I spent yesterday with a firm that equips repair shops for rolls and shafts. They want a laser cladding machine: the work turns as in a lathe, while a powder-fed laser builds up the worn surface along its length. They would take 20 a year. Their own fitters will set the machines up and service them with ordinary tools.

**Work.** 40 to 800 mm across, up to 2,600 mm long and 2,000 kg, held between chuck and centre and turned at up to 200 r/min. An overhead crane lowers it in from above. It warms during cladding and can grow 3 mm in length. That must not overload the centre.

**Travel between head and work.** 3,000 mm lengthwise, starting 200 mm from the chuck's face, at 10 m/min. 500 mm across and 500 mm up and down, both at 30 mm/s. The vertical movement carries 20 kg. Nozzle height over the work should hold within 0.5 mm along the length. The spot should be 1 to 2 mm.

**What it must fit**
- 600 mm four-jaw chucks on an A2-11 nose, and Morse 5 live centres.
- Steady rests that clamp in 22 mm T-slots.
- A 6 kW laser with a QBH connector, 0.4 mm fibre, aperture 0.2. The fibre may bend to 180 mm where it moves and 90 mm where it lies still.
- 400 V three-phase, 32 A.

**Place.** A bay 6 m long and 3 m deep, including powder feeder and gas, with 4 m of headroom. The floor takes 8 t of machine. The air carries fine metal powder, day and night.

**Safety.** The machine stands in a room with an interlocked door. A stop must cut the beam at once and bring everything to rest under control (IEC 60204-1, category 1) within 8 s, even with a hollow 2,000 kg roll at full speed.

**Design reasoning**

**What moves, and where the crane comes in**

The bay settles the first question. If the work slid past a fixed head, a 2,600 mm roll would need 5,200 mm of room, and the headstock takes another metre. That breaks the 6 m, so the work only turns and the head travels.

A beam straight above the work would block the crane. A travelling column at floor level would have its ways where the powder falls. I put one raised beam behind the work, on two columns, with an arm reaching forward. The beam's front face is 520 mm behind the spindle line and the largest roll reaches 400, so 120 mm stays free for lowering it in. The head parks at one end while the crane works.

The spindle line is 1,100 mm above the floor. The tip travels from 1,115 to 1,615 mm. With 7.7 mm of stand-off, a 40 mm shaft needs 1,128 and an 800 mm roll needs 1,508.

**Keeping the nozzle at one height**

About 200 kg moves on the beam, with the 20 kg load. I make it a closed box, 550 x 275 mm, with a 20 mm top and 8 mm elsewhere (I = 2.45 x 10⁸ mm⁴). Simply supported on columns 3,440 mm apart, it sags 2,000 x 3,440³ / (48 x 210,000 x 2.45 x 10⁸) = 0.03 mm. An open section would be as easy to weld, but the arm's overhang would twist it.

Straightness is the larger problem, because a 4.3 m weldment bows. I don't plane it. The rails and rack lie on 5 mm of steel-filled epoxy, moulded level on the finished beam. The gantry is lowered onto fresh epoxy at its feet and set parallel to the spindle on jack screws. Once the epoxy has hardened, the feet are bolted and dowelled. Fitters can do that without a large machine tool.

The arm is an aluminium box, 250 mm wide. Its rails are under it and its four blocks sit on the carriage, 260 mm apart. Fully forward, the 51 kg ram hangs about 730 mm ahead of the front blocks, and its 20 kg load 810 mm. With the arm's own weight that puts about 3.7 kN on the front pair, or 1.9 kN each on size 25 blocks rated 26.5 kN.

**Drives for the head**

A ball screw for X would be about 3.2 m long. At 32 mm diameter it whirls near 15.1 x 10⁷ x 28 / 3,200² = 410 r/min, and with a 10 mm lead it must turn at 1,000. So X gets a rack and a 20-tooth pinion of module 2. A 2.4 N m servo through 20:1 gives 2.4 x 20 x 0.9 / 0.02 = 2,160 N. Accelerating 200 kg at 1 m/s² takes 200 N, and the rest covers chains, bellows and friction.

Y and Z are short, so each has the same 20 x 5 ball screw with the same bearings and blocks. Z gives 2.4 x 2π x 0.9 / 0.005 = 2,700 N against about 700 N of weight, load included. Its servo has a brake, because the screw would run back. Y gives 1,400 N. At 30 mm/s both screws turn at only 360 r/min.

**Turning and stopping two tonnes**

The spindle needs 200 r/min from a 2,000 r/min servo, so the ratio is 10: a 5:1 planetary reducer and a 2:1 toothed belt. The belt lets the motor lie under the spindle, where a motor in line would lengthen the headstock. Rated torque is 48 x 10 x 0.9 = 430 N m.

Stopping decides the motor. A thin hollow roll has at most 2,000 x 0.4² = 320 kg m². At 1,070 N m peak it stops in 320 x 20.9 / 1,070 = 6.3 s. The reducer then sees 535 N m of its 650, and the belt pulls 535 / 0.071 = 7,500 N. The safety relay cuts the laser's interlock at once, orders a quick stop, and removes torque after 8 s.

Half the roll's weight, 10 kN, hangs 217 mm ahead of the front bearing, and the bearings are 509 mm apart. The front one carries 10 x (217 + 509) / 509 = 14 kN, plus the chuck. Two taper roller bearings of 130 and 120 mm bore take that and the end thrust. They sit in a turned cartridge, so both seats are ground true to its outside and don't depend on the welded box.

**A tailstock that gives**

With 10 kN resting on a 60° centre, the work pushes it back with 10 x tan 30° = 5.8 kN. I set 7 kN. A rigid tailstock would turn 3 mm of growth into a crushing load. Eleven disc springs behind the thrust bearing give 11 x 0.825 x 5/12 = 3.8 mm between 7 and 12 kN. Quill friction can raise that to an estimated 16 kN. Four M20 T-bolts hold the riser; at a friction of 0.15 each needs 27 kN of preload, and about 9 more against tipping.

**Beam and powder**

Lenses of 100 and 400 mm focal length image the 0.4 mm fibre at 1.6 mm. The collimated beam is 2 x 0.2 x 100 = 40 mm wide and passes 44 mm apertures. Powder leaves a conical ring gap and meets the beam about 7.5 mm under the tip. The nozzle is copper with a water groove. Spatter ends on a cover glass, which sits in a drawer that one thumb screw releases.

**Making twenty a year**

A cast bed would need a pattern nearly 5 m long. Base, bed, columns, beam, spindle box and riser are S235, sawn or laser-cut, welded and stress-relieved. Of these, only spindle box and riser have ground seats. The T-slots are built from screwed strips on epoxy, then ground in place. Arm, ram and drive blocks are 6061, because they hang from the beam: the ram plate weighs 22 kg and would weigh 63 in steel. Rails' seats and drive channel are cut in one holding, so the screw lies parallel to its rails. Spindle, cartridge, quill and nozzle are turned. The housing is 2 mm sheet between 5 mm end walls.

**Hoses, dust and access**

One chain of 265 mm radius follows X. A second, of 200 mm, arches from the carriage to the ram and follows Y and Z together; a small third one feeds the arm. The fibre runs 7 mm off the chain's middle, so it bends to 193 mm at worst; on the shelf between the chains it lies at about 95. Bellows cover the X guides, and the Z guides below the arm. A fan blows filtered air into the housing.

Assembly starts with the levelled base and bed, then headstock, housing, gantry, carriage with arm, ram with head, and tailstock. The fibre goes in last. For service, the bellows peel off, the arm has a hatch at its motor, and the housing's door hangs on two pins.

**Check against the brief**

- Work size: met, as long as the end in the chuck is 25 to 500 mm across; the buyer must say whether every larger roll's is. The centre reaches 2,900 mm from the chuck with the quill wound back.
- Work mass and speed: met by calculation for bearings (about 17 kN on the front one, catalogued above 300) and drive; the load ratings of the bought chuck and live centre are to be confirmed.
- Growth of 3 mm: the springs give 3.8 mm; whether the centre stands up to 16 kN of thrust is to be confirmed by its maker, then tested.
- Head travels and speeds: met, 3,000, 500 and 500 mm, with the X servo at 1,590 of its 3,000 r/min. X passes the tailstock only with the head raised.
- 20 kg on the slide: met, 2,700 N against about 700.
- Nozzle height within 0.5 mm: missed by slender shafts without a steady rest, otherwise to be tested. The beam bends little, but a 40 mm shaft of full length sags 0.097 x 2,600⁴ / (185 x 210,000 x 126,000) = 0.9 mm, so slender work needs a steady rest at its middle. That is the shop's own, clamped in the T-slots, and must hold the work 640 mm above the bed. Beyond that, the bedding and the setting-up decide it.
- Spot: met, 1.6 mm.
- Chuck, centre, T-slots, connector: met, A2-11, Morse 5, 22 mm and QBH.
- Supply: met for the machine itself, about 21 A at a power factor of 0.7; the powder feeder needs a 230 V socket of its own, and laser and chiller a separate supply.
- Fibre bends: met in the chains, 193 mm; the 95 on the shelf needs a guide to hold it, which isn't in the model yet.
- Bay: met, 5,120 mm long, or about 5,210 when the X chain's loop stands out at the far end, and about 2,580 deep with the feeder. The chain rises to 3,324 mm at most.
- Mass: about 6 t by estimate; to be weighed.
- Stop within 8 s: to be tested with a heavy roll. The sum gives 6.3 s for the roll alone, and the belt must stand its 7,500 N, and the 7.5 kW servo and drive 1,070 x 20.9 = 22 kW; what its maker won't allow must be a size larger.
- Dust: missed by the housing's filter, otherwise to be tested. The Y rails face down and have wipers but no bellows, which must be added if powder gets in. The fan's G3 mat stops only coarse dust and must give way to a finer one.
- Ordinary tools: not enough for setting-up, which takes a master straightedge and a reamer; fitters who have none must get them with the machine.

Other weak spots are my own doing. At the top of the beam tube, a full 0.2 aperture fills 30.9 of the 31 mm bore, which must be widened before release. A fibre end 0.1 mm out of place moves the focus 1.6 mm, so the socket is set on its thread and locked. At its servo's peak the Z drive would push 8,100 N on a hard stop and bring the block's screws near their proof load. So its torque limit is set to 1.5 times the rated torque, which gives 4,050 N against about 700 N of weight; whoever changes the drive must set it again.

**Lifting the tailstock**

The riser weighs about 270 kg and the tailstock with its centre 190, so 460 kg together. Their common centre of gravity lies about 385 mm above the bed, and in a plain sling the pair can slip out or turn over. Two eyes of 15 mm plate are therefore welded to the riser's middle ribs and top. They stand up beside the tailstock's sole, with their holes about 160 mm above that centre of gravity and in line with it. The pair hangs level with the quill out, and about 6° askew with it wound right back.

Sling legs of 600 mm clear the barrel and pull 4.5 / (2 x cos 28°) = 2.55 kN on each eye. That stresses the plate to about 20 N/mm², where S235 yields at 235. Each eye is meant for 500 kg, so one alone could hold the pair, but its welds must first be worked out and proof-loaded. The bare riser hangs from the same eyes.

design.py (build123d, millimetres) builds the pieces and their assembly, and ends with product, the parts list, where each made piece names the folder of its shop programs. Its other words: bodies: what moves as one, the first standing still; joins: how the copies of a body hold; joints: a tree, each at 0 in the pose drawn; stops: copies that meet at the end of a range; couples: gears, screws, belts and cables; cables: drawn only; order: each copy with the way it comes from, and how far; show: about six seconds of the product at work; slings: cloth or cord fast to two bodies; carries: the load of its use; yearly: how many are made in a year; spec: the ratings, loads, sizes and flows of such a product; drives: what moves each axis; tools: tool points with their payload; unit: two parts of one bought reducer or screw; tolerances: datums, sizes and fits that matter, by piece. Part 1 of 6:

FILE: design.py
"""High-speed laser cladding machine for shafts and rolls: headstock, bed, tailstock and a three-axis head carrier on one beam."""
import math
from functools import cache

from build123d import *

# Origin: on the floor under the middle of the chuck's face; x runs to the tailstock, y to the rear.

PX, NX, PY, NY, UP, DOWN = (1, 0, 0), (-1, 0, 0), (0, 1, 0), (0, -1, 0), (0, 0, 1), (0, 0, -1)
LOW = (Align.CENTER, Align.CENTER, Align.MIN)
CUT = Mode.SUBTRACT
PITCH = {3: 0.5, 4: 0.7, 5: 0.8, 6: 1, 8: 1.25, 10: 1.5, 12: 1.75, 16: 2, 20: 2.5, 24: 3}
CLEAR = {3: 3.4, 4: 4.5, 5: 5.5, 6: 6.6, 8: 9, 10: 11, 12: 13.5, 16: 17.5, 20: 22}
SKIM = 0.3  # ground or milled off a seating face
STOCK = 0.5  # ground off a seating face of a weldment, once that is stress-relieved
BEDDING = 5  # steel-filled epoxy takes up the weld bow under the long datums, in place of planed pads
TIGHT = 0.02  # interference of a bearing's turning ring, a bush or a pin
SLIP = 0.04  # play of a spigot or a sliding fit
SNUG = 0.02  # play of a dowel or a key


def grid(xs, ys, zs):
    return [(x, y, z) for x in xs for y in ys for z in zs]


def both(v, middle=0):
    return (middle - v, middle + v)


def row(count, pitch, middle=0):
    return [middle + (k - (count - 1) / 2) * pitch for k in range(count)]


def ring(count, circle, z=0, start=0):
    return [(circle / 2 * math.cos(a), circle / 2 * math.sin(a), z) for a in (math.radians(start + 360 * k / count) for k in range(count))]


def frame(origin, x_dir, z_dir):
    return Plane(origin, x_dir, z_dir).location


# ---- Base and bed
BASE_X, BASE_Y, BASE_Z = (-1140, 3800), (-520, 1240), (45, 300)
BASE_T = 10
BASE_LONG, BASE_WIDE, BASE_HIGH = BASE_X[1] - BASE_X[0], BASE_Y[1] - BASE_Y[0], BASE_Z[1] - BASE_Z[0] - BASE_T
BASE_RIBS = (-700, -340, 150, 740, 1325, 1920, 2510, 3100, 3590)
DECK_SEAM = BASE_RIBS[4] + BASE_T / 2
PAD, PAD_T, FOOT_M = 120, 20, 24
FOOT_RIBS = range(0, len(BASE_RIBS), 2)  # the feet stand along both sides, where a spanner reaches them
FEET = grid([BASE_RIBS[k] + BASE_T + PAD / 2 for k in FOOT_RIBS], both((BASE_WIDE - PAD) / 2 - BASE_T, sum(BASE_Y) / 2), [0])
LIFTING_HOLES, LIFTING_D = grid([0], both(760), [150]), 70  # in both ends, for the crane's shackles
BED_X, BED_HALF, BED_TOP = (-900, 3750), 360, 460
BED_LONG, BED_MIDDLE = BED_X[1] - BED_X[0], sum(BED_X) / 2
BED_WALL_T, BED_WALL_HIGH, BED_T = 15, 140, 20
STRIP_T = BED_T - STOCK
SPACER_Z = BED_TOP - STRIP_T - BED_T
BED_PLATE_Z = SPACER_Z - BEDDING - BED_T
BED_RIBS = (BED_X[0], *BASE_RIBS[1:-1], BED_X[1] - BASE_T)
SLOT_PITCH, SLOT_NECK, SLOT_ROOM = 270, 22, 38  # three DIN 650 T-slots 22, built up from strips
SPACER_EDGE = 335
TENON_D, TENON_SHANK, TENON_LONG, TENON_HIGH = 16, 14, 32, 12  # two under the headstock and two under the riser run in the front slot
STRIP_XS = row(15, 320)
INNER_SCREWS = [(x, 70 if k % 2 else -70) for k, x in enumerate(STRIP_XS)]  # about the strip's middle
EDGE_SCREW_Y = 312
PAN_X, PAN_HALF, PAN_HIGH, PAN_T = (590, 1600), 350, 25, 1.5

# ---- Columns and beam
COLUMN, COLUMN_T, COLUMN_XS = 490, 8, (-95, 3345)
FLANGE_X, FLANGE_Y, FLANGE_T = 620, 530, 25
FLANGE_BOLTS = [(x, y) for x in both(280) for y in row(4, 140)]
FLANGE_JACKS, FLANGE_DOWELS = grid(both(280), both(140), [0]), grid(both(280), [0], [0])  # set the X rails parallel to the spindle, and keep them so
COLUMN_Z = BASE_Z[1] + 2 * FLANGE_T + BEDDING
BEAM_X, BEAM_Y, BEAM_WIDE, BEAM_TOP = (-385, 3925), 795, 550, 1955
BEAM_T, BEAM_TOP_T, BEAM_WEB = 8, 20, 247
BEAM_Z = BEAM_TOP - BEAM_TOP_T - BEAM_WEB - BEAM_T
DIAPHRAGMS = (-340, 150, 740, 1325, 1920, 2510, 3100, 3590)
END_PLATE_T, END_PLATE_Z = 6, (-50, 60)  # about the beam's top
END_SCREWS = grid([0], row(4, 150), [-36])
BELLOWS_CREST, BELLOWS_FOLD, BELLOWS_T, BELLOWS_FOLDS, BELLOWS_FRAME_T = 60, 26, 1.5, (80, 84), 4  # a fold closes to 4 and opens to 44
TROUGH_X, TROUGH_LONG, TROUGH_WIDE, TROUGH_HIGH, TROUGH_T, TROUGH_LAP = 200, 1200, 170, 20, 3, 60  # behind the beam
TROUGH_ARMS = row(4, TROUGH_LONG - 20, TROUGH_X + 1.5 * TROUGH_LONG)
BOX_X, BOX_DEEP, BOX_Z = (-300, 150), 180, (1060, 1660)
BOX_Y = BEAM_Y + COLUMN / 2
BOX_SCREWS = grid(both(170), [0], (1110, 1610))  # about the left column's middle
COLUMN_EARTH_Z = 950

# ---- Profile rails: width, height, waist, hole pitch, screw, counterbore, its depth; block: top, gap, width, length, steel length, holes along, across, thread depth
GUIDES = {30: (28, 26, 20.5, 80, 8, 14, 12, 45, 6, 60, 97, 70, 40, 40, 10),
          25: (23, 22, 16.6, 60, 6, 11, 9, 40, 5.5, 48, 84, 58, 35, 35, 8),
          20: (20, 17.5, 14.6, 60, 5, 9.5, 8.5, 30, 4.6, 44, 77, 50, 36, 32, 6)}
LAND, BEDDING_SHOULDER = 2, (8, 4)  # the shoulders that rails and bearing blocks lie against: a milled one's height, a moulded one's width and height

# ---- X axis: carriage, rack and pinion
HEAD_X = 1265  # the nozzle's place along the work
X_REACH = (200, 3200)
X_RAIL_LONG, X_RAIL_MIDDLE, X_RAIL_YS = 3600, 1700, both(185)  # about the beam's middle
X_RAIL_HOLES = row(45, GUIDES[30][3])
X_BLOCKS = grid(both(170), X_RAIL_YS, [0])
X_BLOCK_SCREWS = [(x + u, y + v) for x, y, _ in X_BLOCKS for u in both(20) for v in both(20)]
CARRIAGE_HALF, CARRIAGE_Y, CARRIAGE_T = 230, (-275, 305), 20 - 2 * STOCK
CARRIAGE_Z = BEAM_TOP + BEDDING + GUIDES[30][7]
CARRIAGE_TOP = CARRIAGE_Z + CARRIAGE_T
FRAME_SCREW_YS = (-240, -125, 125, 240)
MODULE, PINION_TEETH, PINION_AT = 2, 20, (175, 60)
PINION_R = MODULE * PINION_TEETH / 2
RACK_TEETH, RACK_SIDE, RACK_BEHIND = 500, 24, 181  # teeth in all, section, teeth to the left of the pinion
RACK_X = HEAD_X + PINION_AT[0] - RACK_BEHIND * math.pi * MODULE
RACK_Y = PINION_AT[1] + PINION_R
RACK_SCREWS = [((10 + 20 * k) * math.pi * MODULE, 13) for k in range(25)]
STRIKER, STRIKER_Y, STRIKER_SCREWS = (40, 80, 40), -55, both(20)
# Past the end of a travel the switch trips within 4, the buffer is met after 7, and a hard stop after 12, still 1 short of a Y or Z switch's face.
BUFFER, OVERRUN, HARD_STOP, HARD_STOP_OFF = 20, 7, 15, 17
STOP, STOP_AXIS, STOP_SCREWS, STOP_SIDE = (25, 110, 26), 16, both(44), 15
STOP_XS = (X_REACH[0] - STRIKER[0] / 2 - OVERRUN - BUFFER, X_REACH[1] + STRIKER[0] / 2 + OVERRUN + BUFFER)
X_SWITCH_PAST, X_SWITCH_GAP = 4, 1  # the X switches stand upright in the beam's top, and the striker passes over them
X_SWITCH_OUT = CARRIAGE_Z - STRIKER[2] - X_SWITCH_GAP - BEAM_TOP
POST, POST_T, POST_FOOT_T, POST_AT, SHELF_T = 80, 4, 12, (185, 265), 8
POST_SCREWS = [(x, y) for x in both(20) for y in both(20)]

# ---- Servos: flange, pilot, bolt circle, screw, shaft, its length, key, body length
SERVOS = {"Y": (60, 50, 70, 4, 14, 30, 5, 120), "X": (80, 70, 90, 5, 19, 35, 6, 150),
          "Z": (80, 70, 90, 5, 19, 35, 6, 180), "C": (180, 114.3, 200, 12, 42, 90, 12, 280)}
# ---- Planetary reducers: flange, pilot, bolt circle, screw, shaft, its length, key, body length
REDUCERS = {"X": (90, 80, 100, 6, 22, 58, 6, 115), "C": (142, 130, 165, 10, 40, 97, 12, 190)}
X_RATIO, C_RATIO = 20, 5

# ---- Ball screw drive, alike on Y and Z; z runs along the screw from its fixed shoulder
SCREW_D, SCREW_LEAD, SCREW_THREAD, JOURNAL = 20, 5, 600, 15
NUT_D, NUT_CIRCLE, NUT_ANGLES = 36, 47, (0, 45, 135, 180, 225, 315)
NUT_SCREWS = [(NUT_CIRCLE / 2 * math.cos(math.radians(a)), NUT_CIRCLE / 2 * math.sin(math.radians(a)), 0) for a in NUT_ANGLES]
BLOCK_HALF, SCREW_HIGH, BLOCK_TOP, FOOT_XS, BUFFER_X = 52, 45, 30, both(35), 42
MOTOR_FOOT_XS, FOOT_THREAD = both(43), 25
CHANNEL_PLAY = 0.15
CHANNEL_HALF = BLOCK_HALF + CHANNEL_PLAY / 2  # motor plate and bearing blocks stand in one channel, milled in one holding with the rails' seats
PAIR_WIDE, PAIR_PROUD = 22, 0.2  # the bearing pair stands proud of its block, so that the cap clamps it
FIXED_Z, FLOAT_Z, MOTOR_PLATE_Z, HOUSING_LONG, HOUSING_TOP = (PAIR_PROUD - PAIR_WIDE, 3), (597, 617), (-98, -82), 40, 25
FIXED_BORE, FLOAT_BORE, SHOULDER_BORE = 35, 32, 29
CAP_T, CAP_CIRCLE, SLEEVE_LONG = 6, 46, 6.5
FOOT_ZS = [sum(z) / 2 for z in (MOTOR_PLATE_Z, FIXED_Z, FLOAT_Z)]
NUT_FIRST = FIXED_Z[1] + BUFFER + OVERRUN
TRAVEL = 500
COUPLING_Z, COUPLING_SCREW_ZS = (-92, -42), (-74, -50)
GUARD_T, GUARD_XS, GUARD_GAP = 1.5, (-30, 59), 1  # the limit switch stays outside it
GUARD_SCREWS = grid((0, 26), [BLOCK_TOP], [FOOT_ZS[1]])

# ---- Z axis: the ram; its origin is on the nozzle's line, at the height of its lower edge
RAM_HALF, RAM_Y, RAM_Z, RAM_LONG = 133, (90, 120), 1505, 1010
RAIL_XS = both(90)
Z_RANGE = (-35, TRAVEL - 35)  # at its lowest the tip is 15 over the spindle's line
Z_NUT = NUT_FIRST - Z_RANGE[0]
Z_RAIL_LONG, Z_RAIL_MIDDLE, Z_RAIL_HOLES = 840, 490, row(14, GUIDES[20][3])
Z_SCREW_TOP = 665
Z_BLOCK_ZS = (2110, 2305)
CARRIER, CARRIER_LONG = (45, 60), 280
CARRIER_HOLES = [(u, z + v - sum(Z_BLOCK_ZS) / 2) for z in Z_BLOCK_ZS for u in both(16) for v in both(18)]
RAM_WAYS = ((-38, 985, 22), (40, 720, 22), (BUFFER_X, 20, 13))  # cable holes: x, z and diameter
RIB_XS = (CHANNEL_HALF, RAIL_XS[1] - GUIDES[20][0] / 2)  # two low ribs on the ram's back, between drive and rails
Z_FOLDS, Z_FOLD, Z_FRAME_T = 19, 20, 3  # a bellows shuts in the rails and screw below the arm
Z_BELLOWS = [(104, RAM_Y[1] + 4), (104, 141), (56, 197)]  # half its inside, seen from above
SHROUD_T = 1.5
SHROUD = [(-110, 115), (-110, 615), (-25, RAM_LONG + 4), (102, RAM_LONG + 4), (102, 0)]  # side view: foot, knee, brow, top and bottom at the rear
SHROUD_SCREW_Y, SHROUD_SCREW_ZS = 96, row(4, 300, 510)

# ---- Y axis: the arm; its origin is the middle of its tube's front end, at the height of the rails' seats
Y_RANGE = (-210, 290)
NOSE_Y, NOSE_T, SPIGOT, NOSE_Z, NOSE_GRIP = RAM_Y[1] + GUIDES[20][7] + CARRIER[1], 25, 30, (0, 286), 15
ARM_Y, ARM_Z = NOSE_Y + NOSE_T, CARRIAGE_TOP + GUIDES[25][7]
ARM_HALF, ARM_LONG, ARM_WALL, ARM_HIGH, ARM_R = 125, 950, 12, 200 - LAND - SKIM, 3
ARM_FLOOR, LAND_HALF = ARM_WALL - LAND - SKIM, RAIL_XS[1] - GUIDES[25][0] / 2
ARM_SEAT = ARM_FLOOR - LAND  # the drive's seat, back-faced through the floor
Y_RAIL_LONG, Y_RAIL_MIDDLE, Y_RAIL_HOLES = 920, ARM_LONG / 2, row(15, GUIDES[25][3])
Y_BLOCKS = grid(RAIL_XS, (-195, 65), [0])  # about the beam's middle
Y_BLOCK_SCREWS = [(x + u, y + v) for x, y, _ in Y_BLOCKS for u in both(17.5) for v in both(17.5)]
Y_SCREW_FRONT = 297
Y_NUT = NUT_FIRST + Y_RANGE[1]
NUT_POST_Y = ARM_Y + Y_SCREW_FRONT + Y_NUT + HOUSING_LONG / 2 - BEAM_Y
ARM_SLOT = (Y_SCREW_FRONT + NUT_FIRST - 15, Y_SCREW_FRONT + NUT_FIRST + TRAVEL + HOUSING_LONG + 15)  # 3 past the hard stops
CHANNEL_YS, CUTTER_SLOT = (Y_SCREW_FRONT + MOTOR_PLATE_Z[0], Y_SCREW_FRONT + FLOAT_Z[1]), 26
HATCH_Y, HATCH_Z, HATCH_LAP, COVER_T = (46, 286), (20, 130), 14, 2  # in the left wall, for the servo and its coupling
ARM_SLOT_HALF, ARM_SLOT_R, SPIGOT_R, SPIGOT_LEAD, SPIGOT_SCREW_ZS = BLOCK_HALF + 3, 9, 4, 1, row(3, 35, 130)
SPIGOT_PLAY = 0.25  # a side, for the tube's raw bore
ARM_CAP_T, ARM_CAP_SCREWS = 3, grid(both(119), [0], (40, 160))
STAY_T, STAY_END, STAY_XS = 4, 305, both(85)
ARM_BOX, ARM_BOX_AT = (80, 90, 100), (-60, 370)
ARM_GLAND_YS = (640, 680)

# ---- Cladding head; z runs up from the nozzle's tip
TIP_Z = 1150
TIP = dict(outside=[(14, 0), (44, 18), (44, 24), (37.5, 24), (37.5, 27), (40, 27), (40, 33)], bore=[(10, 0), (10, 1.5), (32, 24), (32, 33)])
TIP_FLATS = 41  # for a spanner
JACKET = dict(outside=[(46, 24), (76, 52), (76, 86)], bore=[(40, 24), (40, 34), (48, 34), (48, 56), (68, 56), (68, 86)])
CORE = dict(outside=[(9, 3), (29, 24), (29, 56), (67.9, 56), (67.9, 63), (54, 63), (54, 79), (67.9, 79), (67.9, 86), (76, 86), (76, 96)],
            bore=[(6, 3), (6, 37.45), (20, 40), (20, 78), (28.5, 78), (28.5, 82), (28, 82), (28, 96)])
CORE_TOP = CORE["outside"][-1][1]
POWDER_PORTS, WATER_PORTS = ring(3, 43, CORE_TOP, 90), ring(2, 60, CORE_TOP)
COLLAR_Z, COLLAR_RIM, COLLAR_D, LINE_CIRCLE, TUBE_D = (290, 302), 312, 124, 108, 33
HEAD_D, HEAD_WAIST, HEAD_STEP_Z = 96, 86, 345
CENTRING_Z = (COLLAR_Z[1] + COLLAR_RIM) / 2  # four screws in the collar's rim centre the powder on the beam
# The tube's bore widens with the beam's cone toward the lens, and its flange lies sunk in the collar
TUBE_FLANGE_D, TUBE_SEAT_Z, TUBE_SCREW_D, TUBE_SCREW_Z, TUBE_TOP = 40, COLLAR_Z[0] + 2, 36, 295, 301
BEAM_TUBE = dict(outside=[(28, 83), (28, 93), (25.5, 93), (25.5, CORE_TOP), (TUBE_D, CORE_TOP), (TUBE_D, COLLAR_Z[0]), (TUBE_FLANGE_D, COLLAR_Z[0]), (TUBE_FLANGE_D, TUBE_SEAT_Z),
                          (34.5, TUBE_SEAT_Z), (34.5, TUBE_SCREW_Z), (TUBE_SCREW_D, TUBE_SCREW_Z), (TUBE_SCREW_D, TUBE_TOP)], bore=[(20, 83), (20, 169.1), (25, 170), (25, 230), (31, TUBE_TOP)])
COLLAR = dict(outside=[(COLLAR_D, COLLAR_Z[0]), (COLLAR_D, COLLAR_RIM)],
              bore=[(TUBE_FLANGE_D + 1, COLLAR_Z[0]), (TUBE_FLANGE_D + 1, TUBE_SEAT_Z), (TUBE_SCREW_D, TUBE_SEAT_Z), (TUBE_SCREW_D, COLLAR_Z[1]), (HEAD_WAIST + 2, COLLAR_Z[1]), (HEAD_WAIST + 2, COLLAR_RIM)])
LENS_D, LENS_BORE, APERTURE, LENS_Z, LENS_EDGE, LENS_SPACER = 50, 50.2, 44, 390, 3, 56
# The cover glass lies in a drawer above the nozzle's centring joint
DRAWER_Z, DRAWER_HALF, DRAWER_FRONT, DRAWER_PLAY, GLASS_Z, GLASS_T = (328, 338), 29, -70, (0.05, 0.2), 332, 2  # play: a side, and on top
DRAWER_SCREW_Z = sum(DRAWER_Z) / 2
GLASS_SEAL = (50.5, 4.5)  # as sold; it grips in the drawer, and the barrel squeezes its lips to 4 as the drawer goes in
DRAWER_HOUSING = dict(outside=[(HEAD_WAIST, COLLAR_Z[1]), (HEAD_WAIST, DRAWER_Z[0] - 2), (HEAD_D, DRAWER_Z[0] - 2), (HEAD_D, HEAD_STEP_Z - 0.5)],
                      bore=[(40, COLLAR_Z[1]), (40, DRAWER_Z[1]), (HEAD_WAIST, DRAWER_Z[1]), (HEAD_WAIST, HEAD_STEP_Z - 0.5)])
DRAWER_HOUSING_SCREWS = grid(both(34), both(14), [COLLAR_Z[1] + 5])
HEAD_BLOCK_Z, HEAD_BLOCK_HALF, HEAD_CIRCLE = (430, 520), 50, 70
SEAT_T, SEAT_FREE = 1, 1.2  # soft washers on both faces of each lens, as squeezed and as sold
LENS_ZS = (LENS_Z, LENS_Z + LENS_EDGE + 2 * SEAT_T + LENS_SPACER)
LENS_TOPS = [z + LENS_EDGE for z in LENS_ZS]
FOCAL = (400, 100)  # a fibre of 0.4 gives a spot of 1.6, 7.7 under the tip; the powder meets 7.5 under it
FIBRE_Z = LENS_TOPS[1] + 94.2  # the fibre ends at the collimator's back focus; the socket's thread sets it, and 0.1 there moves the spot by 1.6
LENS_SHOULDER = LENS_Z - SEAT_T
BARREL = dict(outside=[(HEAD_WAIST - SLIP, DRAWER_Z[1]), (HEAD_WAIST - SLIP, HEAD_STEP_Z), (HEAD_D, HEAD_STEP_Z), (HEAD_D, HEAD_BLOCK_Z[0])],
              bore=[(APERTURE, DRAWER_Z[1]), (APERTURE, LENS_SHOULDER), (LENS_BORE, LENS_SHOULDER), (LENS_BORE, HEAD_BLOCK_Z[0])])
STACK_TOP = LENS_TOPS[1] + SEAT_T + LENS_SPACER
ADAPTER = dict(outside=[(LENS_BORE - SLIP, STACK_TOP), (LENS_BORE - SLIP, HEAD_BLOCK_Z[1]), (90, HEAD_BLOCK_Z[1]), (90, 530), (52, 530), (52, 545)], bore=[(36, STACK_TOP), (36, 545)])  # M36 x 1 for the QBH socket
SOCKET_TOP = 720
# Threads: diameter, pitch, from, to
TIP_THREAD, JACKET_THREAD, CORE_THREAD, TUBE_THREADS = (40, 1, 27, 33), (40, 1, 24, 34), (28, 1.5, 82, CORE_TOP), [(28, 1.5, 83, 93), (TUBE_SCREW_D, 1, TUBE_SCREW_Z, TUBE_TOP)]
COLLAR_THREAD, ADAPTER_THREAD = (TUBE_SCREW_D, 1, TUBE_SEAT_Z, COLLAR_Z[1]), (36, 1, STACK_TOP, ADAPTER["bore"][-1][1])
HEAD_SCREWS, HEAD_DOWELS = grid(both(35), [RAM_Y[0]], (445, 505)), grid(both(35), [RAM_Y[0]], [475])
WATER_WAYS = ((52, 465), (52, 487))  # y and z of the two channels across the head block
GAS_WAY = Vector(1, -1, 0).normalized()
GAS_PORT = GAS_WAY * (HEAD_WAIST / 2) + Vector(0, 0, 319)
SPLITTER_AT = (-85, 330)

# ---- Headstock; z of its round pieces runs along +x from the spindle flange's face
SPINDLE_Z, CHUCK_D, CHUCK_T, CHUCK_TURN = 1100, 600, 140, 53
NOSE_D, NOSE_CIRCLE = 196.87, 235  # ISO 702-1 A2-11
# 32026 and 32024, packed with grease: bore, outside, width, the cup's width, and its small and large bore
FRONT_BEARING, REAR_BEARING = (130, 200, 45, 34, 172, 191), (120, 180, 38, 29, 154, 172)
CARTRIDGE_Z, CARTRIDGE_D, CARTRIDGE_FLANGE, CARTRIDGE_CIRCLE, REAR_CAP_CIRCLE = (-605, -55), 240, 30, 270, 210
PULLEY_Z, SPINDLE_FLANGE_Z, SPINDLE_THREADS = (-732, -660), -35, [(100, 2, -752, -734), (120, 2, -627, -607)]
SPINDLE = dict(outside=[(100, -752), (100, -734), (96, -734), (96, -730), (105 - SLIP, -730), (105 - SLIP, PULLEY_Z[1]), (110, PULLEY_Z[1]), (110, -627), (120, -627), (120, -607),
                        (116, -607), (116, -602), (120 + TIGHT, -602), (120 + TIGHT, -565), (125, -565), (125, -102), (130 + TIGHT, -102), (130 + TIGHT, CARTRIDGE_Z[1]), (150, CARTRIDGE_Z[1]),
                        (150, SPINDLE_FLANGE_Z), (280, SPINDLE_FLANGE_Z), (280, 0), (NOSE_D, 0), (NOSE_D - 18 / 4, 18)], bore=[(72, -752), (72, 18)])
PULLEY_KEY, PULLEY_KEY_FLOOR, PULLEY_KEY_Z = (20, 12, 56), 45, sum(PULLEY_Z) / 2  # a small key for the hollow spindle
FRONT_SEAT_D, REAR_SEAT_D, CARTRIDGE_BODY = FRONT_BEARING[1] - 0.06, REAR_BEARING[1] - 0.06, CARTRIDGE_D - 0.08  # P7, P7 and f6
CUP_ZS, CUP_SHOULDERS = (CARTRIDGE_Z[0] + REAR_BEARING[2], CARTRIDGE_Z[1] - FRONT_BEARING[2]), (168, 182)  # shoulders and caps clear the cages
CARTRIDGE = dict(outside=[(CARTRIDGE_BODY, CARTRIDGE_Z[0]), (CARTRIDGE_BODY, CARTRIDGE_Z[1] - CARTRIDGE_FLANGE), (296, CARTRIDGE_Z[1] - CARTRIDGE_FLANGE), (296, CARTRIDGE_Z[1])],
                 bore=[(REAR_SEAT_D, CARTRIDGE_Z[0]), (REAR_SEAT_D, CUP_ZS[0]), (CUP_SHOULDERS[0], CUP_ZS[0]), (CUP_SHOULDERS[0], CUP_ZS[1] - 60), (CUP_SHOULDERS[1], CUP_ZS[1] - 60),
                       (CUP_SHOULDERS[1], CUP_ZS[1]), (FRONT_SEAT_D, CUP_ZS[1]), (FRONT_SEAT_D, CARTRIDGE_Z[1])])
FRONT_CAP = dict(outside=[(FRONT_SEAT_D - SLIP, -4), (FRONT_SEAT_D - SLIP, 0), (251, 0), (251, 18)], bore=[(193, -4), (193, 1), (180, 1), (180, 14), (151, 14), (151, 18)])
REAR_CAP = dict(outside=[(236, -40), (236, 0), (REAR_SEAT_D - SLIP, 0), (REAR_SEAT_D - SLIP, 4)], bore=[(111, -40), (111, -36), (130, -36), (130, -24), (174, -24), (174, 4)])
STEADY_D, STEADY_T, STEADY_SCREWS = 256, 12, ring(4, 284, 0, 45)  # centres itself on the cartridge's tail, and is then screwed to the rear wall
STEADY = dict(outside=[(308, -STEADY_T), (308, 0), (STEADY_D, 0), (STEADY_D, 20)], bore=[(CARTRIDGE_D, -STEADY_T), (CARTRIDGE_D, 20)])
STAND_X, STAND_HALF, STAND_TOP, STAND_T, STAND_SIDE_T = (-740, -CHUCK_T + CARTRIDGE_Z[1] - CARTRIDGE_FLANGE + SKIM), 300, 1250, 25, 15
STAND_FOOT_X, STAND_FOOT_T, STAND_LID_T = (-900, -40), 25 - STOCK, 12
SPOT_FACE, REAR_BORE, LID_INSET = 312, STEADY_D + 4, 5  # both walls are bored and spot-faced in line
STAND_Z = BED_TOP + STAND_FOOT_T
STAND_BOLTS, STAND_TENONS = grid((-840, -120), row(3, SLOT_PITCH), [0]), grid((-795, -165), [-SLOT_PITCH], [0])
BELT_PITCH, BELT_TEETH, BELT_WIDE, PULLEY_TEETH, BELT_SPAN = 14, 100, 55, (64, 32), 356.8  # HTD 14M
BELT_LAND, BELT_TOOTH = 1.4, 5.6
REDUCER_Z = SPINDLE_Z - BELT_SPAN
TENSION_YS, TENSION_ZS = both(130), both(100)
TENSION_PLATE, TENSION_SCREWS, TENSION_SLOT = (320, 280, 20), [(u, v) for u in TENSION_YS for v in TENSION_ZS], 20
TENSION_PAD = (35, 60, 380)  # two flat bars carry the plate out, so that the belt pulls close to the reducer's bearings
JACK_BAR, JACK_YS, JACK_LONG = 25, both(145), 50  # two screws in a bar push the plate down
TENSION_X, JACK_BAR_Z = STAND_X[0] - TENSION_PAD[0], REDUCER_Z + TENSION_PLATE[1] / 2 + 15

# ---- Headstock housing and its electrics
HOUSE_X, HOUSE_HALF, HOUSE_KNEE, HOUSE_ROOF, HOUSE_TOP = (BASE_X[0], -240), 520, 1345, 410, 1945
HOUSE_T, HOUSE_WALL_T, HOUSE_LIP = 2, 5, 40
HOUSE_LONG = HOUSE_X[1] - HOUSE_X[0] - 2 * HOUSE_WALL_T
HOUSE_MIDDLE = sum(HOUSE_X) / 2
HOUSE_SCREWS = grid(row(4, 220), both(HOUSE_HALF - 24), [0])
DOOR_HALF, DOOR_Z = 390, (420, 1890)
DOOR_SCREWS = grid([0], both(DOOR_HALF - 15), row(5, 355, sum(DOOR_Z) / 2))
DOOR_PINS, DOOR_PIN, DOOR_LIFT = grid([0], both(250), [DOOR_Z[1] - 15]), (8, 10), 16  # it hangs on two shoulder screws while its screws are out
HANDLES, HANDLE_PITCH = grid([0], both(280), [1100]), 120
FAN_PLACE, FAN_HOLES, FILTER_T = (-960, 800), both(52.5), 6  # the fan blows filtered air in at the rear, which keeps the powder out
PANEL_X, PANEL, PANEL_T = -565, (470, 500), 6  # the operator's panel on the sloping front; v runs up the slope
PANEL_V = 290
SCREEN, SCREEN_V, SCREEN_SCREWS = (350, 290), 55, [(u - 20, v + 55) for u in both(165) for v in both(135)]
SCREEN_U = -20
BUTTONS, STOP_BUTTON, LIT_BUTTON, PANEL_HOLE = [(u, -205) for u in row(5, 50, 55)], (-150, -195), (198, 35), 22.5
TOWER_AT = (-420, -222)
GLANDS = [(x, z) for z in (1150, 1105) for x in row(4, 45, -960)]
MAINS_GLAND, ISOLATOR_AT = (-1060, 500), (-1060, 1260)
GLAND_THREADS = [20] * 7 + [16, 25]  # servo and signal cables, the earth wire, the mains
BULKHEAD_X, BULKHEAD_Z = -830, 1290
# Units on the bulkhead: width, height, depth and their places across and up it
UNITS = {"Spindle drive": ((130, 260, 200), [(260, 410)]), "Axis drive": ((50, 170, 175), [(120, 410), (50, 410), (-20, 410)]),
         "Controller": ((140, 100, 80), [(-170, 410)]), "Safety relay": ((90, 100, 115), [(-300, 410)]),
         "Breaker": ((54, 85, 72), [(-325, 130)]), "Branch breaker": ((54, 85, 72), [(-185, 265), (-125, 265)]), "Line filter": ((60, 150, 70), [(-255, 130)]),
         "Contactor": ((45, 80, 90), [(-185, 130), (-130, 130)]), "Power supply": ((60, 125, 115), [(-55, 130)]),
         "Braking resistor": ((50, 460, 107), [(-400, 255)]), "Earth bar": ((150, 40, 30), [(280, 130)])}
BOARD, BOARD_AT, BOARD_HOLES, BOARD_LIFT = (120, 80, 1.6), (110, 130), [(u, v) for u in both(55) for v in both(35)], 10
EARTH_AT, LUG_T, LUG_LONG, LUG_D = (280, 35, 0), 1.7, 18, 5.5  # each earth point is scraped bright
DECK_EARTH = (-1020, 250, 0)
BOARD_SOCKETS = {"J1": (-44, 32), "J2": (-30, 32), "J3": (34, 32), "J4": (34, -32)}  # 24 V, enable, commands, beam gate with feeder and gas

# ---- Tailstock; z of its round pieces runs along +x from the barrel's mouth
RISER_X, RISER_T, RISER_RIB_T = 1945, 25 - STOCK, 20
RISER_FOOT, RISER_WEB, RISER_TOP = (630, 40, 335), (500, 75), (550, 240)  # length and places across
RISER_RIBS, RISER_RIB_YS = row(3, 182, -25), (320, 220)
RISER_HIGH, SOLE_T, SHIM_T = 458, 20 - STOCK, 2  # the shim is chosen to bring the centre to the spindle's height
RISER_BOLTS, RISER_TENONS = grid(both(270), both(SLOT_PITCH), [0]), grid(both(225), [-SLOT_PITCH], [0])
# Two lifting eyes, over the centre of gravity of riser and tailstock; y and z are from the riser's middle and its top's underside
EYE = [(130, -80), (260, -80), (310, 0), (310, 70), (295, 95), (265, 95), (250, 70), (250, 0), (130, 0)]
EYE_T, EYE_D, EYE_HOLE = 15, 20, (280, 65)
SOLE_Z = BED_TOP + 2 * RISER_T + RISER_HIGH + SHIM_T
SOLE_BOLTS, SOLE_DOWELS = grid(both(235), both(195), [0]), grid(both(190), [140], [0])  # dowelled once the centre is on the spindle's line
TAIL_X, TAIL_D, TAIL_LONG, QUILL_D, TAIL_CIRCLE = 1580, 180, 640, 140, 160
SOLE_X, NECK_HALF, NECK_T, NECK_X = 1965, 60, 20, (1700, 2210)
QUILL_Z, QUILL_BORE, QUILL_RANGE, EJECT = (-110, 430), 38, (-20, 100.5), 5  # wound back past its range, it pushes the centre out
MORSE_D, MORSE_TAPER, MORSE_SHANK = 44.4, 19.002, 129.5  # DIN 228 Morse 5
MORSE_DEEP = (MORSE_D - QUILL_BORE) * MORSE_TAPER
QUILL = dict(outside=[(QUILL_D - SLIP, QUILL_Z[0]), (QUILL_D - SLIP, QUILL_Z[1])],
             bore=[(MORSE_D, QUILL_Z[0]), (QUILL_BORE, QUILL_Z[0] + MORSE_DEEP), (QUILL_BORE, QUILL_Z[1] - 50), (44, QUILL_Z[1] - 50), (44, QUILL_Z[1])])
WIPER, NIPPLE_ZS = (150, 7), (120, 380)
EJECTOR, EJECTOR_SUNK, EJECTOR_Z = (12, 140), 20, QUILL_Z[0] + MORSE_SHANK + QUILL_RANGE[1]
QUILL_NUT = dict(outside=[(44 - SLIP, -45), (44 - SLIP, 0), (80, 0), (80, 15)], bore=[(24, -45), (24, 15)])
QUILL_NUT_CIRCLE, KEY_Z, KEY_D, LOCK_Z, QUILL_LEAD = 62, 250, 12, 40, 3
# The centre is set to 7 kN under 2 t of work; as the work warms the springs give 3.8 more, up to 12 kN, or 16 with the quill's drag. An odd number, so that the last rim bears on the cap.
DISCS, DISC_T, DISC_HIGH, THRUST_WIDE, CAP_SPIGOT = 11, 3, 4, 11, 8
PRESSURE_WASHER, DISC_POCKET_D = (25, 60, 8), 54  # DIN 6340: it spreads the first spring's load over the back of the thrust bearing
DISC_Z = TAIL_LONG - DISCS * DISC_HIGH
THRUST_Z = DISC_Z - PRESSURE_WASHER[2] - THRUST_WIDE
WHEEL_Z, WHEEL_HUB, WHEEL_BORE, WHEEL_D, WHEEL_TURN = 691, 42, 22, 280, 75
QUILL_NUT_THREAD, QUILL_SCREW_THREADS = (24, QUILL_LEAD, -45, 15), [(24, QUILL_LEAD, 360, 552), (16, 2, 735, 758)]  # Tr24 x 3 left-hand: clockwise advances the centre
SCREW_NOSE = EJECTOR_Z + EJECTOR[1] - EJECTOR_SUNK
QUILL_SCREW = dict(outside=[(20, SCREW_NOSE), (20, 360), (24, 360), (24, 552), (20, 552), (20, THRUST_Z - 12), (40, THRUST_Z - 12), (40, THRUST_Z), (25 - SLIP, THRUST_Z), (25 - SLIP, WHEEL_Z),
                            (WHEEL_BORE - SLIP, WHEEL_Z), (WHEEL_BORE - SLIP, 731), (13, 731), (13, 735), (16, 735), (16, 758)])
WHEEL_KEY, WHEEL_KEY_Z = (6, 6, 28), 711
BUSH_D, BUSH_TIGHT, BUSH_FLANGE_Z = 32, 0.08, WHEEL_Z - 4
CAP_TOP = BUSH_FLANGE_Z - TAIL_LONG
TAIL_CAP = dict(outside=[(QUILL_D - SLIP, -CAP_SPIGOT), (QUILL_D - SLIP, 0), (TAIL_D, 0), (TAIL_D, 16), (70, 16), (70, CAP_TOP)],
                bore=[(DISC_POCKET_D, -CAP_SPIGOT), (DISC_POCKET_D, 0), (BUSH_D, 0), (BUSH_D, CAP_TOP)])
TAIL_BUSH = dict(outside=[(BUSH_D + BUSH_TIGHT, TAIL_LONG), (BUSH_D + BUSH_TIGHT, BUSH_FLANGE_Z), (44, BUSH_FLANGE_Z), (44, WHEEL_Z)], bore=[(25.1, TAIL_LONG), (25.1, WHEEL_Z)])  # closes to 25 as it is pressed in
CENTRE_D, CENTRE_LONG, POINT_LONG = 160, 100, 60
WORK_D, WORK_X = 70, (-40, 1335)

# ---- Cable chains: the turn at each pin, in degrees
CHAIN, Y_CHAIN_SIZE, CHAIN_EAR_T = (55, 100, 40, 8, 60), (30, 40, 22, 5, 27), 4  # pitch, width, height, side band, half the ears' pitch
LINK, _, CHAIN_HIGH, _, CHAIN_EAR = CHAIN
X_CHAIN_Y, X_CHAIN_START = 1250, (2085, BEAM_Z + TROUGH_T + CHAIN_EAR_T + CHAIN_HIGH / 2)
X_CHAIN_TURNS = [0] * 13 + [12] * 15 + [0] * 7 + [-2, -2] + [0] * 12 + [2, 2, 0]
ARCH_X = HEAD_X + 40
ARCH_TURNS = [0] * 2 + [-12] * 6 + [-3] * 6 + [0] * 12 + [-6] + [-12] * 4 + [-13] * 6 + [-12] * 4 + [0] * 2
Y_CHAIN_X, Y_CHAIN_START, Y_CHAIN_TURNS = -185, 35, [0] * 6 + [-18] * 10 + [0] * 4  # left of the arm, about the carriage's middle
CHAIN_BED_X, CHAIN_BED_Y, CHAIN_BED_T, BRACKET_T = (-229, -130), (-265, 50), 10, 4


def pins(start, heading, turns, link=LINK):
    """A chain's pins in its plane, each with the heading of the link that leaves it."""
    out, (u, v) = [], start
    for turn in [*turns, 0]:
        heading += turn
        out.append((u, v, heading))
        u, v = u + link * math.cos(math.radians(heading)), v + link * math.sin(math.radians(heading))
    return out


EAR_OFF, X_PINS = CHAIN_HIGH / 2 + CHAIN_EAR_T, pins(X_CHAIN_START, 0, X_CHAIN_TURNS)
SHELF_Z = X_PINS[-1][1] + EAR_OFF
ARCH_START = (RAM_Y[0] - EAR_OFF, SHELF_Z + SHELF_T + EAR_OFF - pins((0, 0), 90, ARCH_TURNS)[-1][1])
ARCH_PINS = pins(ARCH_START, 90, ARCH_TURNS)
TROUGH_EARS = grid([X_PINS[0][0] + LINK / 2], both(CHAIN_EAR, X_CHAIN_Y), [X_PINS[0][1] - CHAIN_HIGH / 2])
SHELF_EARS = grid([X_PINS[-1][0] + LINK / 2], both(CHAIN_EAR, X_CHAIN_Y), [SHELF_Z - CHAIN_EAR_T])
RAM_EARS = grid(both(CHAIN_EAR, ARCH_X), [RAM_Y[0] - CHAIN_EAR_T], [ARCH_START[1] + LINK / 2])
ARCH_EARS = grid(both(CHAIN_EAR, ARCH_X), [ARCH_PINS[-1][0] + LINK / 2], [SHELF_Z + SHELF_T + CHAIN_EAR_T])
Y_LINK, Y_EAR_OFF, Y_EAR_XS = Y_CHAIN_SIZE[0], Y_CHAIN_SIZE[2] / 2 + CHAIN_EAR_T, both(Y_CHAIN_SIZE[4], Y_CHAIN_X)
Y_PINS = pins((BEAM_Y + Y_CHAIN_START, CARRIAGE_TOP + CHAIN_BED_T + Y_EAR_OFF), 180, Y_CHAIN_TURNS, Y_LINK)
BED_EARS, CHAIN_BED_SCREWS = (grid(Y_EAR_XS, [y], [0]) for y in (Y_CHAIN_START - Y_LINK / 2, CHAIN_BED_Y[0] + 15))  # on the carriage
BRACKET_Y, BRACKET_Z, ARM_GLAND_Z = Y_PINS[-1][0] - Y_LINK / 2 - ARM_Y, Y_PINS[-1][1] - Y_EAR_OFF - ARM_Z, Y_PINS[-1][1] - ARM_Z  # on the arm
BRACKET_EARS, BRACKET_SCREWS = grid(Y_EAR_XS, [BRACKET_Y], [BRACKET_Z]), grid([-ARM_HALF], both(10, BRACKET_Y), [BRACKET_Z - 32])
SHELF_LEFT, SHELF_EARTH = (1190, 965, 1330), (1330, 1310, SHELF_Z)  # the left leaf carries the hoses from chain to chain: its x, front and rear
STIRRUP_X, STIRRUP_HALF, STIRRUP_DEEP, STIRRUP_T = 1205, 45, 38, 1.5
STIRRUP_SCREWS = grid([STIRRUP_X], both(STIRRUP_HALF + 12, X_CHAIN_Y), [SHELF_Z - STIRRUP_T])

# ---- What stands behind the machine
FEEDER_AT, FEEDER = (1415, 1870, 0), (490, 340, 1145)
BOTTLES, BOTTLE_D, BOTTLE_HIGH = ((150, 1460, 0), (790, 1385, 0)), 240, 1490


# ==== Features, used inside a BuildPart

def aim(point, way):
    return Plane(point, z_dir=way).location


def block(x, y, z, mode=Mode.ADD):
    with Locations((sum(x) / 2, sum(y) / 2, sum(z) / 2)):
        Box(abs(x[1] - x[0]), abs(y[1] - y[0]), abs(z[1] - z[0]), mode=mode)


def rods(points, way, d, length, mode=Mode.ADD):
    with Locations(*[aim(p, way) for p in points]):
        Cylinder(d / 2, length, align=LOW, mode=mode)


def drill(points, way, d, depth):
    rods(points, way, d, depth, CUT)


def tap(points, way, m, depth):
    """Blind tapped holes, drilled three pitches deeper than their thread."""
    drill(points, way, m, depth)
    drill(points, way, round(m - PITCH[m], 1), depth + 3 * PITCH[m])


def countersink(points, way, m, depth):
    """Through holes for ISO 10642 screws."""
    drill(points, way, CLEAR[m], depth)
    with Locations(*[aim(p, way) for p in points]):
        Cone(1.12 * m, 0.5 * m, 0.62 * m, align=LOW, mode=CUT)


def prism(plane, outline, amount, mode=Mode.ADD, radius=0):
    with BuildSketch(plane) as sketch:
        Polygon(*outline, align=None)
        if radius:
            fillet(sketch.vertices(), radius)
    extrude(sketch.sketch, amount, dir=plane.z_dir, mode=mode)


def oblong(u, v):
    return [(u[0], v[0]), (u[1], v[0]), (u[1], v[1]), (u[0], v[1])]


def section(outside, bore=None, edge=0.5):
    """The half section of a round piece, as (diameter, z), with its square outer corners chamfered."""
    line = [Vector(d / 2, z) for d, z in outside + (bore or [(0, outside[0][1]), (0, outside[-1][1])])[::-1]]
    out = []
    for a, b, c in zip(line[-1:] + line, line, line[1:] + line[:1]):
        u, v = b - a, c - b
        if b.X and min(u.length, v.length) > 2.4 * edge and u.normalized().cross(v.normalized()).Z > 0.98:
            out += [b - u.normalized() * edge, b + v.normalized() * edge]
        else:
            out.append(b)
    return [(round(2 * p.X, 3), round(p.Y, 3)) for p in out]


def turn(outside, bore=None, edge=0.5, mode=Mode.ADD):
    with BuildSketch(Plane.XZ) as sketch:
        Polygon(*[(d / 2, z) for d, z in section(outside, bore, edge)], align=None)
    revolve(sketch.sketch, Axis.Z, mode=mode)


def sleeve(outer, inner, low, high):
    return dict(outside=[(outer, low), (outer, high)], bore=[(inner, low), (inner, high)])


def folded(plane, line, t, amount):
    """Sheet bent at a radius of one thickness along a line of corners; it lies to the line's left."""
    corners = [Vector(p) for p in line]
    normals = [(b - a).normalized().cross(Vector(0, 0, -1)) for a, b in zip(corners, corners[1:])]
    pairs = list(zip(normals[:1] + normals, normals + normals[-1:]))
    far = [p + (m + n) * (t / (1 + m.dot(n))) for p, (m, n) in zip(corners, pairs)]
    with BuildSketch(plane) as sketch:
        Polygon(*[(p.X, p.Y) for p in corners + far[::-1]], align=None)
        for p, q, (m, n) in list(zip(corners, far, pairs))[1:-1]:
            for corner, radius in zip((p, q), (2 * t, t) if m.cross(n).Z > 0 else (t, 2 * t)):
                fillet(sketch.vertices().sort_by_distance(corner)[0], radius)
    extrude(sketch.sketch, amount, dir=plane.z_dir)


def key_slot(key, floor, z, mode):
    """A DIN 6885 A key, or its keyway, on the +x side of a shaft."""
    with BuildSketch(Plane.YZ.offset(floor)) as sketch:
        with Locations((0, z)):
            SlotOverall(key[2], key[0], rotation=90)
    extrude(sketch.sketch, key[1], mode=mode)


def at_z(points, z):
    return [(p[0], p[1], z) for p in points]


def shifted(points, x=0, y=0, z=0):
    return [(p[0] + x, p[1] + y, p[2] + z) for p in points]


def make_plate(x, y, z):
    """A plain rectangular plate or bar."""
    with BuildPart() as plate:
        block(x, y, z)
    return plate.part


def make_round(profile, edge=0.5):
    """A piece that is only turned."""
    with BuildPart() as piece:
        turn(**profile, edge=edge)
    return piece.part


# ==== Base and bed

def make_base_side():
    return make_plate(both(BASE_LONG / 2), (0, BASE_T), (0, BASE_HIGH))


def make_base_end():
    with BuildPart() as end:
        block((0, BASE_T), both(BASE_WIDE / 2 - BASE_T), (0, BASE_HIGH))
        drill(LIFTING_HOLES, PX, LIFTING_D, BASE_T)
    return end.part


def make_base_rib():
    with BuildPart() as rib:
        block((0, BASE_T), both(BASE_WIDE / 2 - BASE_T), (0, BASE_HIGH))
        with BuildSketch(Plane.YZ):
            with Locations(*[(y, BASE_HIGH / 2) for y in row(4, 400)]):
                SlotOverall(240, 110)
        extrude(amount=BASE_T, mode=CUT)
    return rib.part


def make_left_deck():
    with BuildPart() as deck:
        block((BASE_X[0] - DECK_SEAM, 0), BASE_Y, (0, BASE_T))
        drill(shifted(HOUSE_SCREWS, HOUSE_MIDDLE - DECK_SEAM), UP, 8, BASE_T)
        drill(shifted([DECK_EARTH], -DECK_SEAM), UP, 5, BASE_T)
    return deck.part


def make_right_deck():
    return make_plate((0, BASE_X[1] - DECK_SEAM), BASE_Y, (0, BASE_T))


def make_foot_pad():
    with BuildPart() as pad:
        Box(PAD, PAD, PAD_T, align=LOW)
        Hole(FOOT_M / 2)
    return pad.part


def make_foot_gusset():
    """Stands against the base's side; the pad is welded to it, to the side and to the rib."""
    with BuildPart() as gusset:
        prism(Plane.YZ.offset(-BASE_T / 2), [(0, 0), (PAD, 0), (2 * PAD, BASE_HIGH), (0, BASE_HIGH)], BASE_T)
    return gusset.part


def make_bed_wall():
    return make_plate(both(BED_LONG / 2), (0, BED_WALL_T), (0, BED_WALL_HIGH))


def make_bed_rib():
    return make_plate((0, BASE_T), both(BED_HALF - BED_WALL_T), (0, BED_PLATE_Z - BASE_Z[1]))


INNER_HOLES, EDGE_HOLES = at_z(INNER_SCREWS, 0), grid(STRIP_XS, [EDGE_SCREW_Y - SLOT_PITCH], [0])
STRIP_SCREWS = [(side * x, side * y, 0) for side in (1, -1) for x, y, _ in shifted(INNER_HOLES, y=SLOT_PITCH / 2) + shifted(EDGE_HOLES, y=SLOT_PITCH)]


def make_bed_plate():
    with BuildPart() as plate:
        block(both(BED_LONG / 2), both(BED_HALF - BED_WALL_T), (0, BED_T))
        drill(STRIP_SCREWS, UP, 12, BED_T)
    return plate.part


def make_bed_bedding():
    """The spacers are drawn down into it until they are level; when it has set, the strips' tops and flanks are ground in place."""
    with BuildPart() as bedding:
        block(both(BED_LONG / 2), both(BED_HALF - BED_WALL_T), (0, BEDDING))
        drill(STRIP_SCREWS, UP, CLEAR[12], BEDDING)
    return bedding.part


def slot_spacer(across, holes):
    with BuildPart() as spacer:
        block(both(BED_LONG / 2), across, (0, BED_T))
        drill(holes, UP, CLEAR[12], BED_T)
    return spacer.part


def slot_strip(across, holes):
    with BuildPart() as strip:
        block(both(BED_LONG / 2), across, (0, STRIP_T))
        countersink(at_z(holes, STRIP_T), DOWN, 12, STRIP_T)
    return strip.part


def make_inner_spacer():
    return slot_spacer(both((SLOT_PITCH - SLOT_ROOM) / 2), INNER_HOLES)


def make_edge_spacer():
    return slot_spacer((SLOT_ROOM / 2, SPACER_EDGE - SLOT_PITCH), EDGE_HOLES)


def make_inner_strip():
    return slot_strip(both((SLOT_PITCH - SLOT_NECK) / 2), INNER_HOLES)


def make_edge_strip():
    return slot_strip((SLOT_NECK / 2, BED_HALF - SLOT_PITCH), EDGE_HOLES)


def make_powder_pan():
    half, gap = (PAN_X[1] - PAN_X[0]) / 2, 2 * PAN_T + 2  # the corners stay open
    with BuildPart() as pan:
        folded(Plane.YZ.offset(gap - half), [(-PAN_HALF, PAN_HIGH), (-PAN_HALF, 0), (PAN_HALF, 0), (PAN_HALF, PAN_HIGH)], PAN_T, 2 * (half - gap))
        folded(Plane.XZ.offset(gap - PAN_HALF), [(-half, PAN_HIGH), (-half, 0), (half, 0), (half, PAN_HIGH)], PAN_T, 2 * (PAN_HALF - gap))
    return pan.part


# ==== Columns and beam

def column_plate(t, bolt, dowel, jack=0):
    with BuildPart() as plate:
        prism(Plane.XY, oblong(both(FLANGE_X / 2), both(FLANGE_Y / 2)), t, radius=10)
        drill(at_z(FLANGE_BOLTS, 0), UP, bolt, t)
        drill(FLANGE_DOWELS, UP, dowel, t)
        if jack:
            drill(FLANGE_JACKS, UP, jack, t)
        prism(Plane.XY, oblong(both(170), both(170)), t, CUT, 40)
    return plate.part


def make_column_seat():
    return column_plate(FLANGE_T, 20, 16 - TIGHT)


def make_column_bedding():
    return column_plate(BEDDING, CLEAR[20], CLEAR[16], CLEAR[16])


def make_column_flange():
    return column_plate(FLANGE_T, CLEAR[20], 16 + SNUG, 16)


def make_column_wall():
    return make_plate((-COLUMN / 2, COLUMN / 2 - COLUMN_T), (0, COLUMN_T), (0, BEAM_Z - COLUMN_Z))


def make_box_wall():
    """The left column's rear wall, which carries the cable box."""
    with BuildPart() as wall:
        block((-COLUMN / 2, COLUMN / 2 - COLUMN_T), (0, COLUMN_T), (0, BEAM_Z - COLUMN_Z))
        drill(shifted(BOX_SCREWS, z=-COLUMN_Z), PY, 8, COLUMN_T)
        drill([(0, 0, COLUMN_EARTH_Z - COLUMN_Z)], PY, 5, COLUMN_T)
    return wall.part


X_RAIL_SCREWS = grid([X_RAIL_MIDDLE + x for x in X_RAIL_HOLES], X_RAIL_YS, [0])

RACK_HOLES = shifted(at_z(RACK_SCREWS, 0), RACK_X, RACK_Y)
STOP_HOLES = grid((STOP_XS[0] - STOP[0] / 2, STOP_XS[1] + STOP[0] / 2), [STRIKER_Y + y for y in STOP_SCREWS], [0])
X_SWITCHES = [(x + way * (STRIKER[0] / 2 + X_SWITCH_PAST), STRIKER_Y + way * STOP_SIDE, 0) for x, way in zip(X_REACH, (-1, 1))]
BEAM_EXIT_X, BEAM_WAY_Z = 40, 125  # where the X switches' cables leave the rear web


def make_beam_top():
    with BuildPart() as top:
        block(BEAM_X, both(BEAM_WIDE / 2), (-BEAM_TOP_T, 0))
        drill(X_RAIL_SCREWS + STOP_HOLES, DOWN, 8, BEAM_TOP_T)
        drill(RACK_HOLES, DOWN, 6, BEAM_TOP_T)
        drill(X_SWITCHES, DOWN, 12, BEAM_TOP_T)  # M12 x 1
    return top.part


def seat_bedding(x, y, holes, m):
    """Moulded on the beam from a master straightedge, with a shoulder along its rear."""
    wide, high = BEDDING_SHOULDER
    with BuildPart() as bedding:
        block(x, (y[0], y[1] + wide), (0, BEDDING))
        block(x, (y[1], y[1] + wide), (BEDDING, BEDDING + high))
        drill(holes, UP, CLEAR[m], BEDDING)
    return bedding.part


def make_rail_bedding():
    return seat_bedding(both(X_RAIL_LONG / 2), both(GUIDES[30][0] / 2), grid(X_RAIL_HOLES, [0], [0]), 8)


def make_rack_bedding():
    return seat_bedding((0, RACK_TEETH * math.pi * MODULE), (0, RACK_SIDE - MODULE), at_z(RACK_SCREWS, 0), 6)


def make_beam_bottom():
    return make_plate(BEAM_X, both(BEAM_WIDE / 2), (0, BEAM_T))


def make_front_web():
    return make_plate(BEAM_X, (0, BEAM_T), (0, BEAM_WEB))


def make_rear_web():
    with BuildPart() as web:
        block(BEAM_X, (0, BEAM_T), (0, BEAM_WEB))
        drill([(BEAM_EXIT_X, 0, BEAM_WAY_Z)], PY, 25, BEAM_T)
    return web.part


def make_diaphragm():
    with BuildPart() as plate:
        block((0, BEAM_T), both(BEAM_WIDE / 2 - BEAM_T), (0, BEAM_WEB))
        with BuildSketch(Plane.YZ):
            with Locations((0, BEAM_WAY_Z)):
                SlotOverall(300, 110)
        extrude(amount=BEAM_T, mode=CUT)
    return plate.part


def make_beam_end():
    with BuildPart() as end:
        block((0, BEAM_T), both(BEAM_WIDE / 2 - BEAM_T), (-BEAM_TOP_T - BEAM_WEB, -BEAM_TOP_T))
        drill(END_SCREWS, PX, 6, BEAM_T)
    return end.part


def make_end_plate():
    with BuildPart() as plate:
        prism(Plane.YZ, oblong(both(BEAM_WIDE / 2), END_PLATE_Z), END_PLATE_T, radius=3)
        drill(END_SCREWS, PX, CLEAR[6], END_PLATE_T)
    return plate.part


def make_trough_arm():
    return make_plate(both(30), (-TROUGH_LAP, X_CHAIN_Y + TROUGH_WIDE / 2 - BEAM_Y - BEAM_WIDE / 2), (-BEAM_T, 0))


def trough(holes):
    with BuildPart() as tray:
        half = TROUGH_WIDE / 2
        folded(Plane.YZ, [(-half, TROUGH_HIGH), (-half, 0), (half, 0), (half, TROUGH_HIGH)], TROUGH_T, TROUGH_LONG)
        if holes:
            drill(holes, UP, CLEAR[5], TROUGH_T)
    return tray.part


def make_trough():
    return trough([])


def make_anchor_trough():
    return trough(at_z(shifted(TROUGH_EARS, -TROUGH_X - TROUGH_LONG, -X_CHAIN_Y), 0))
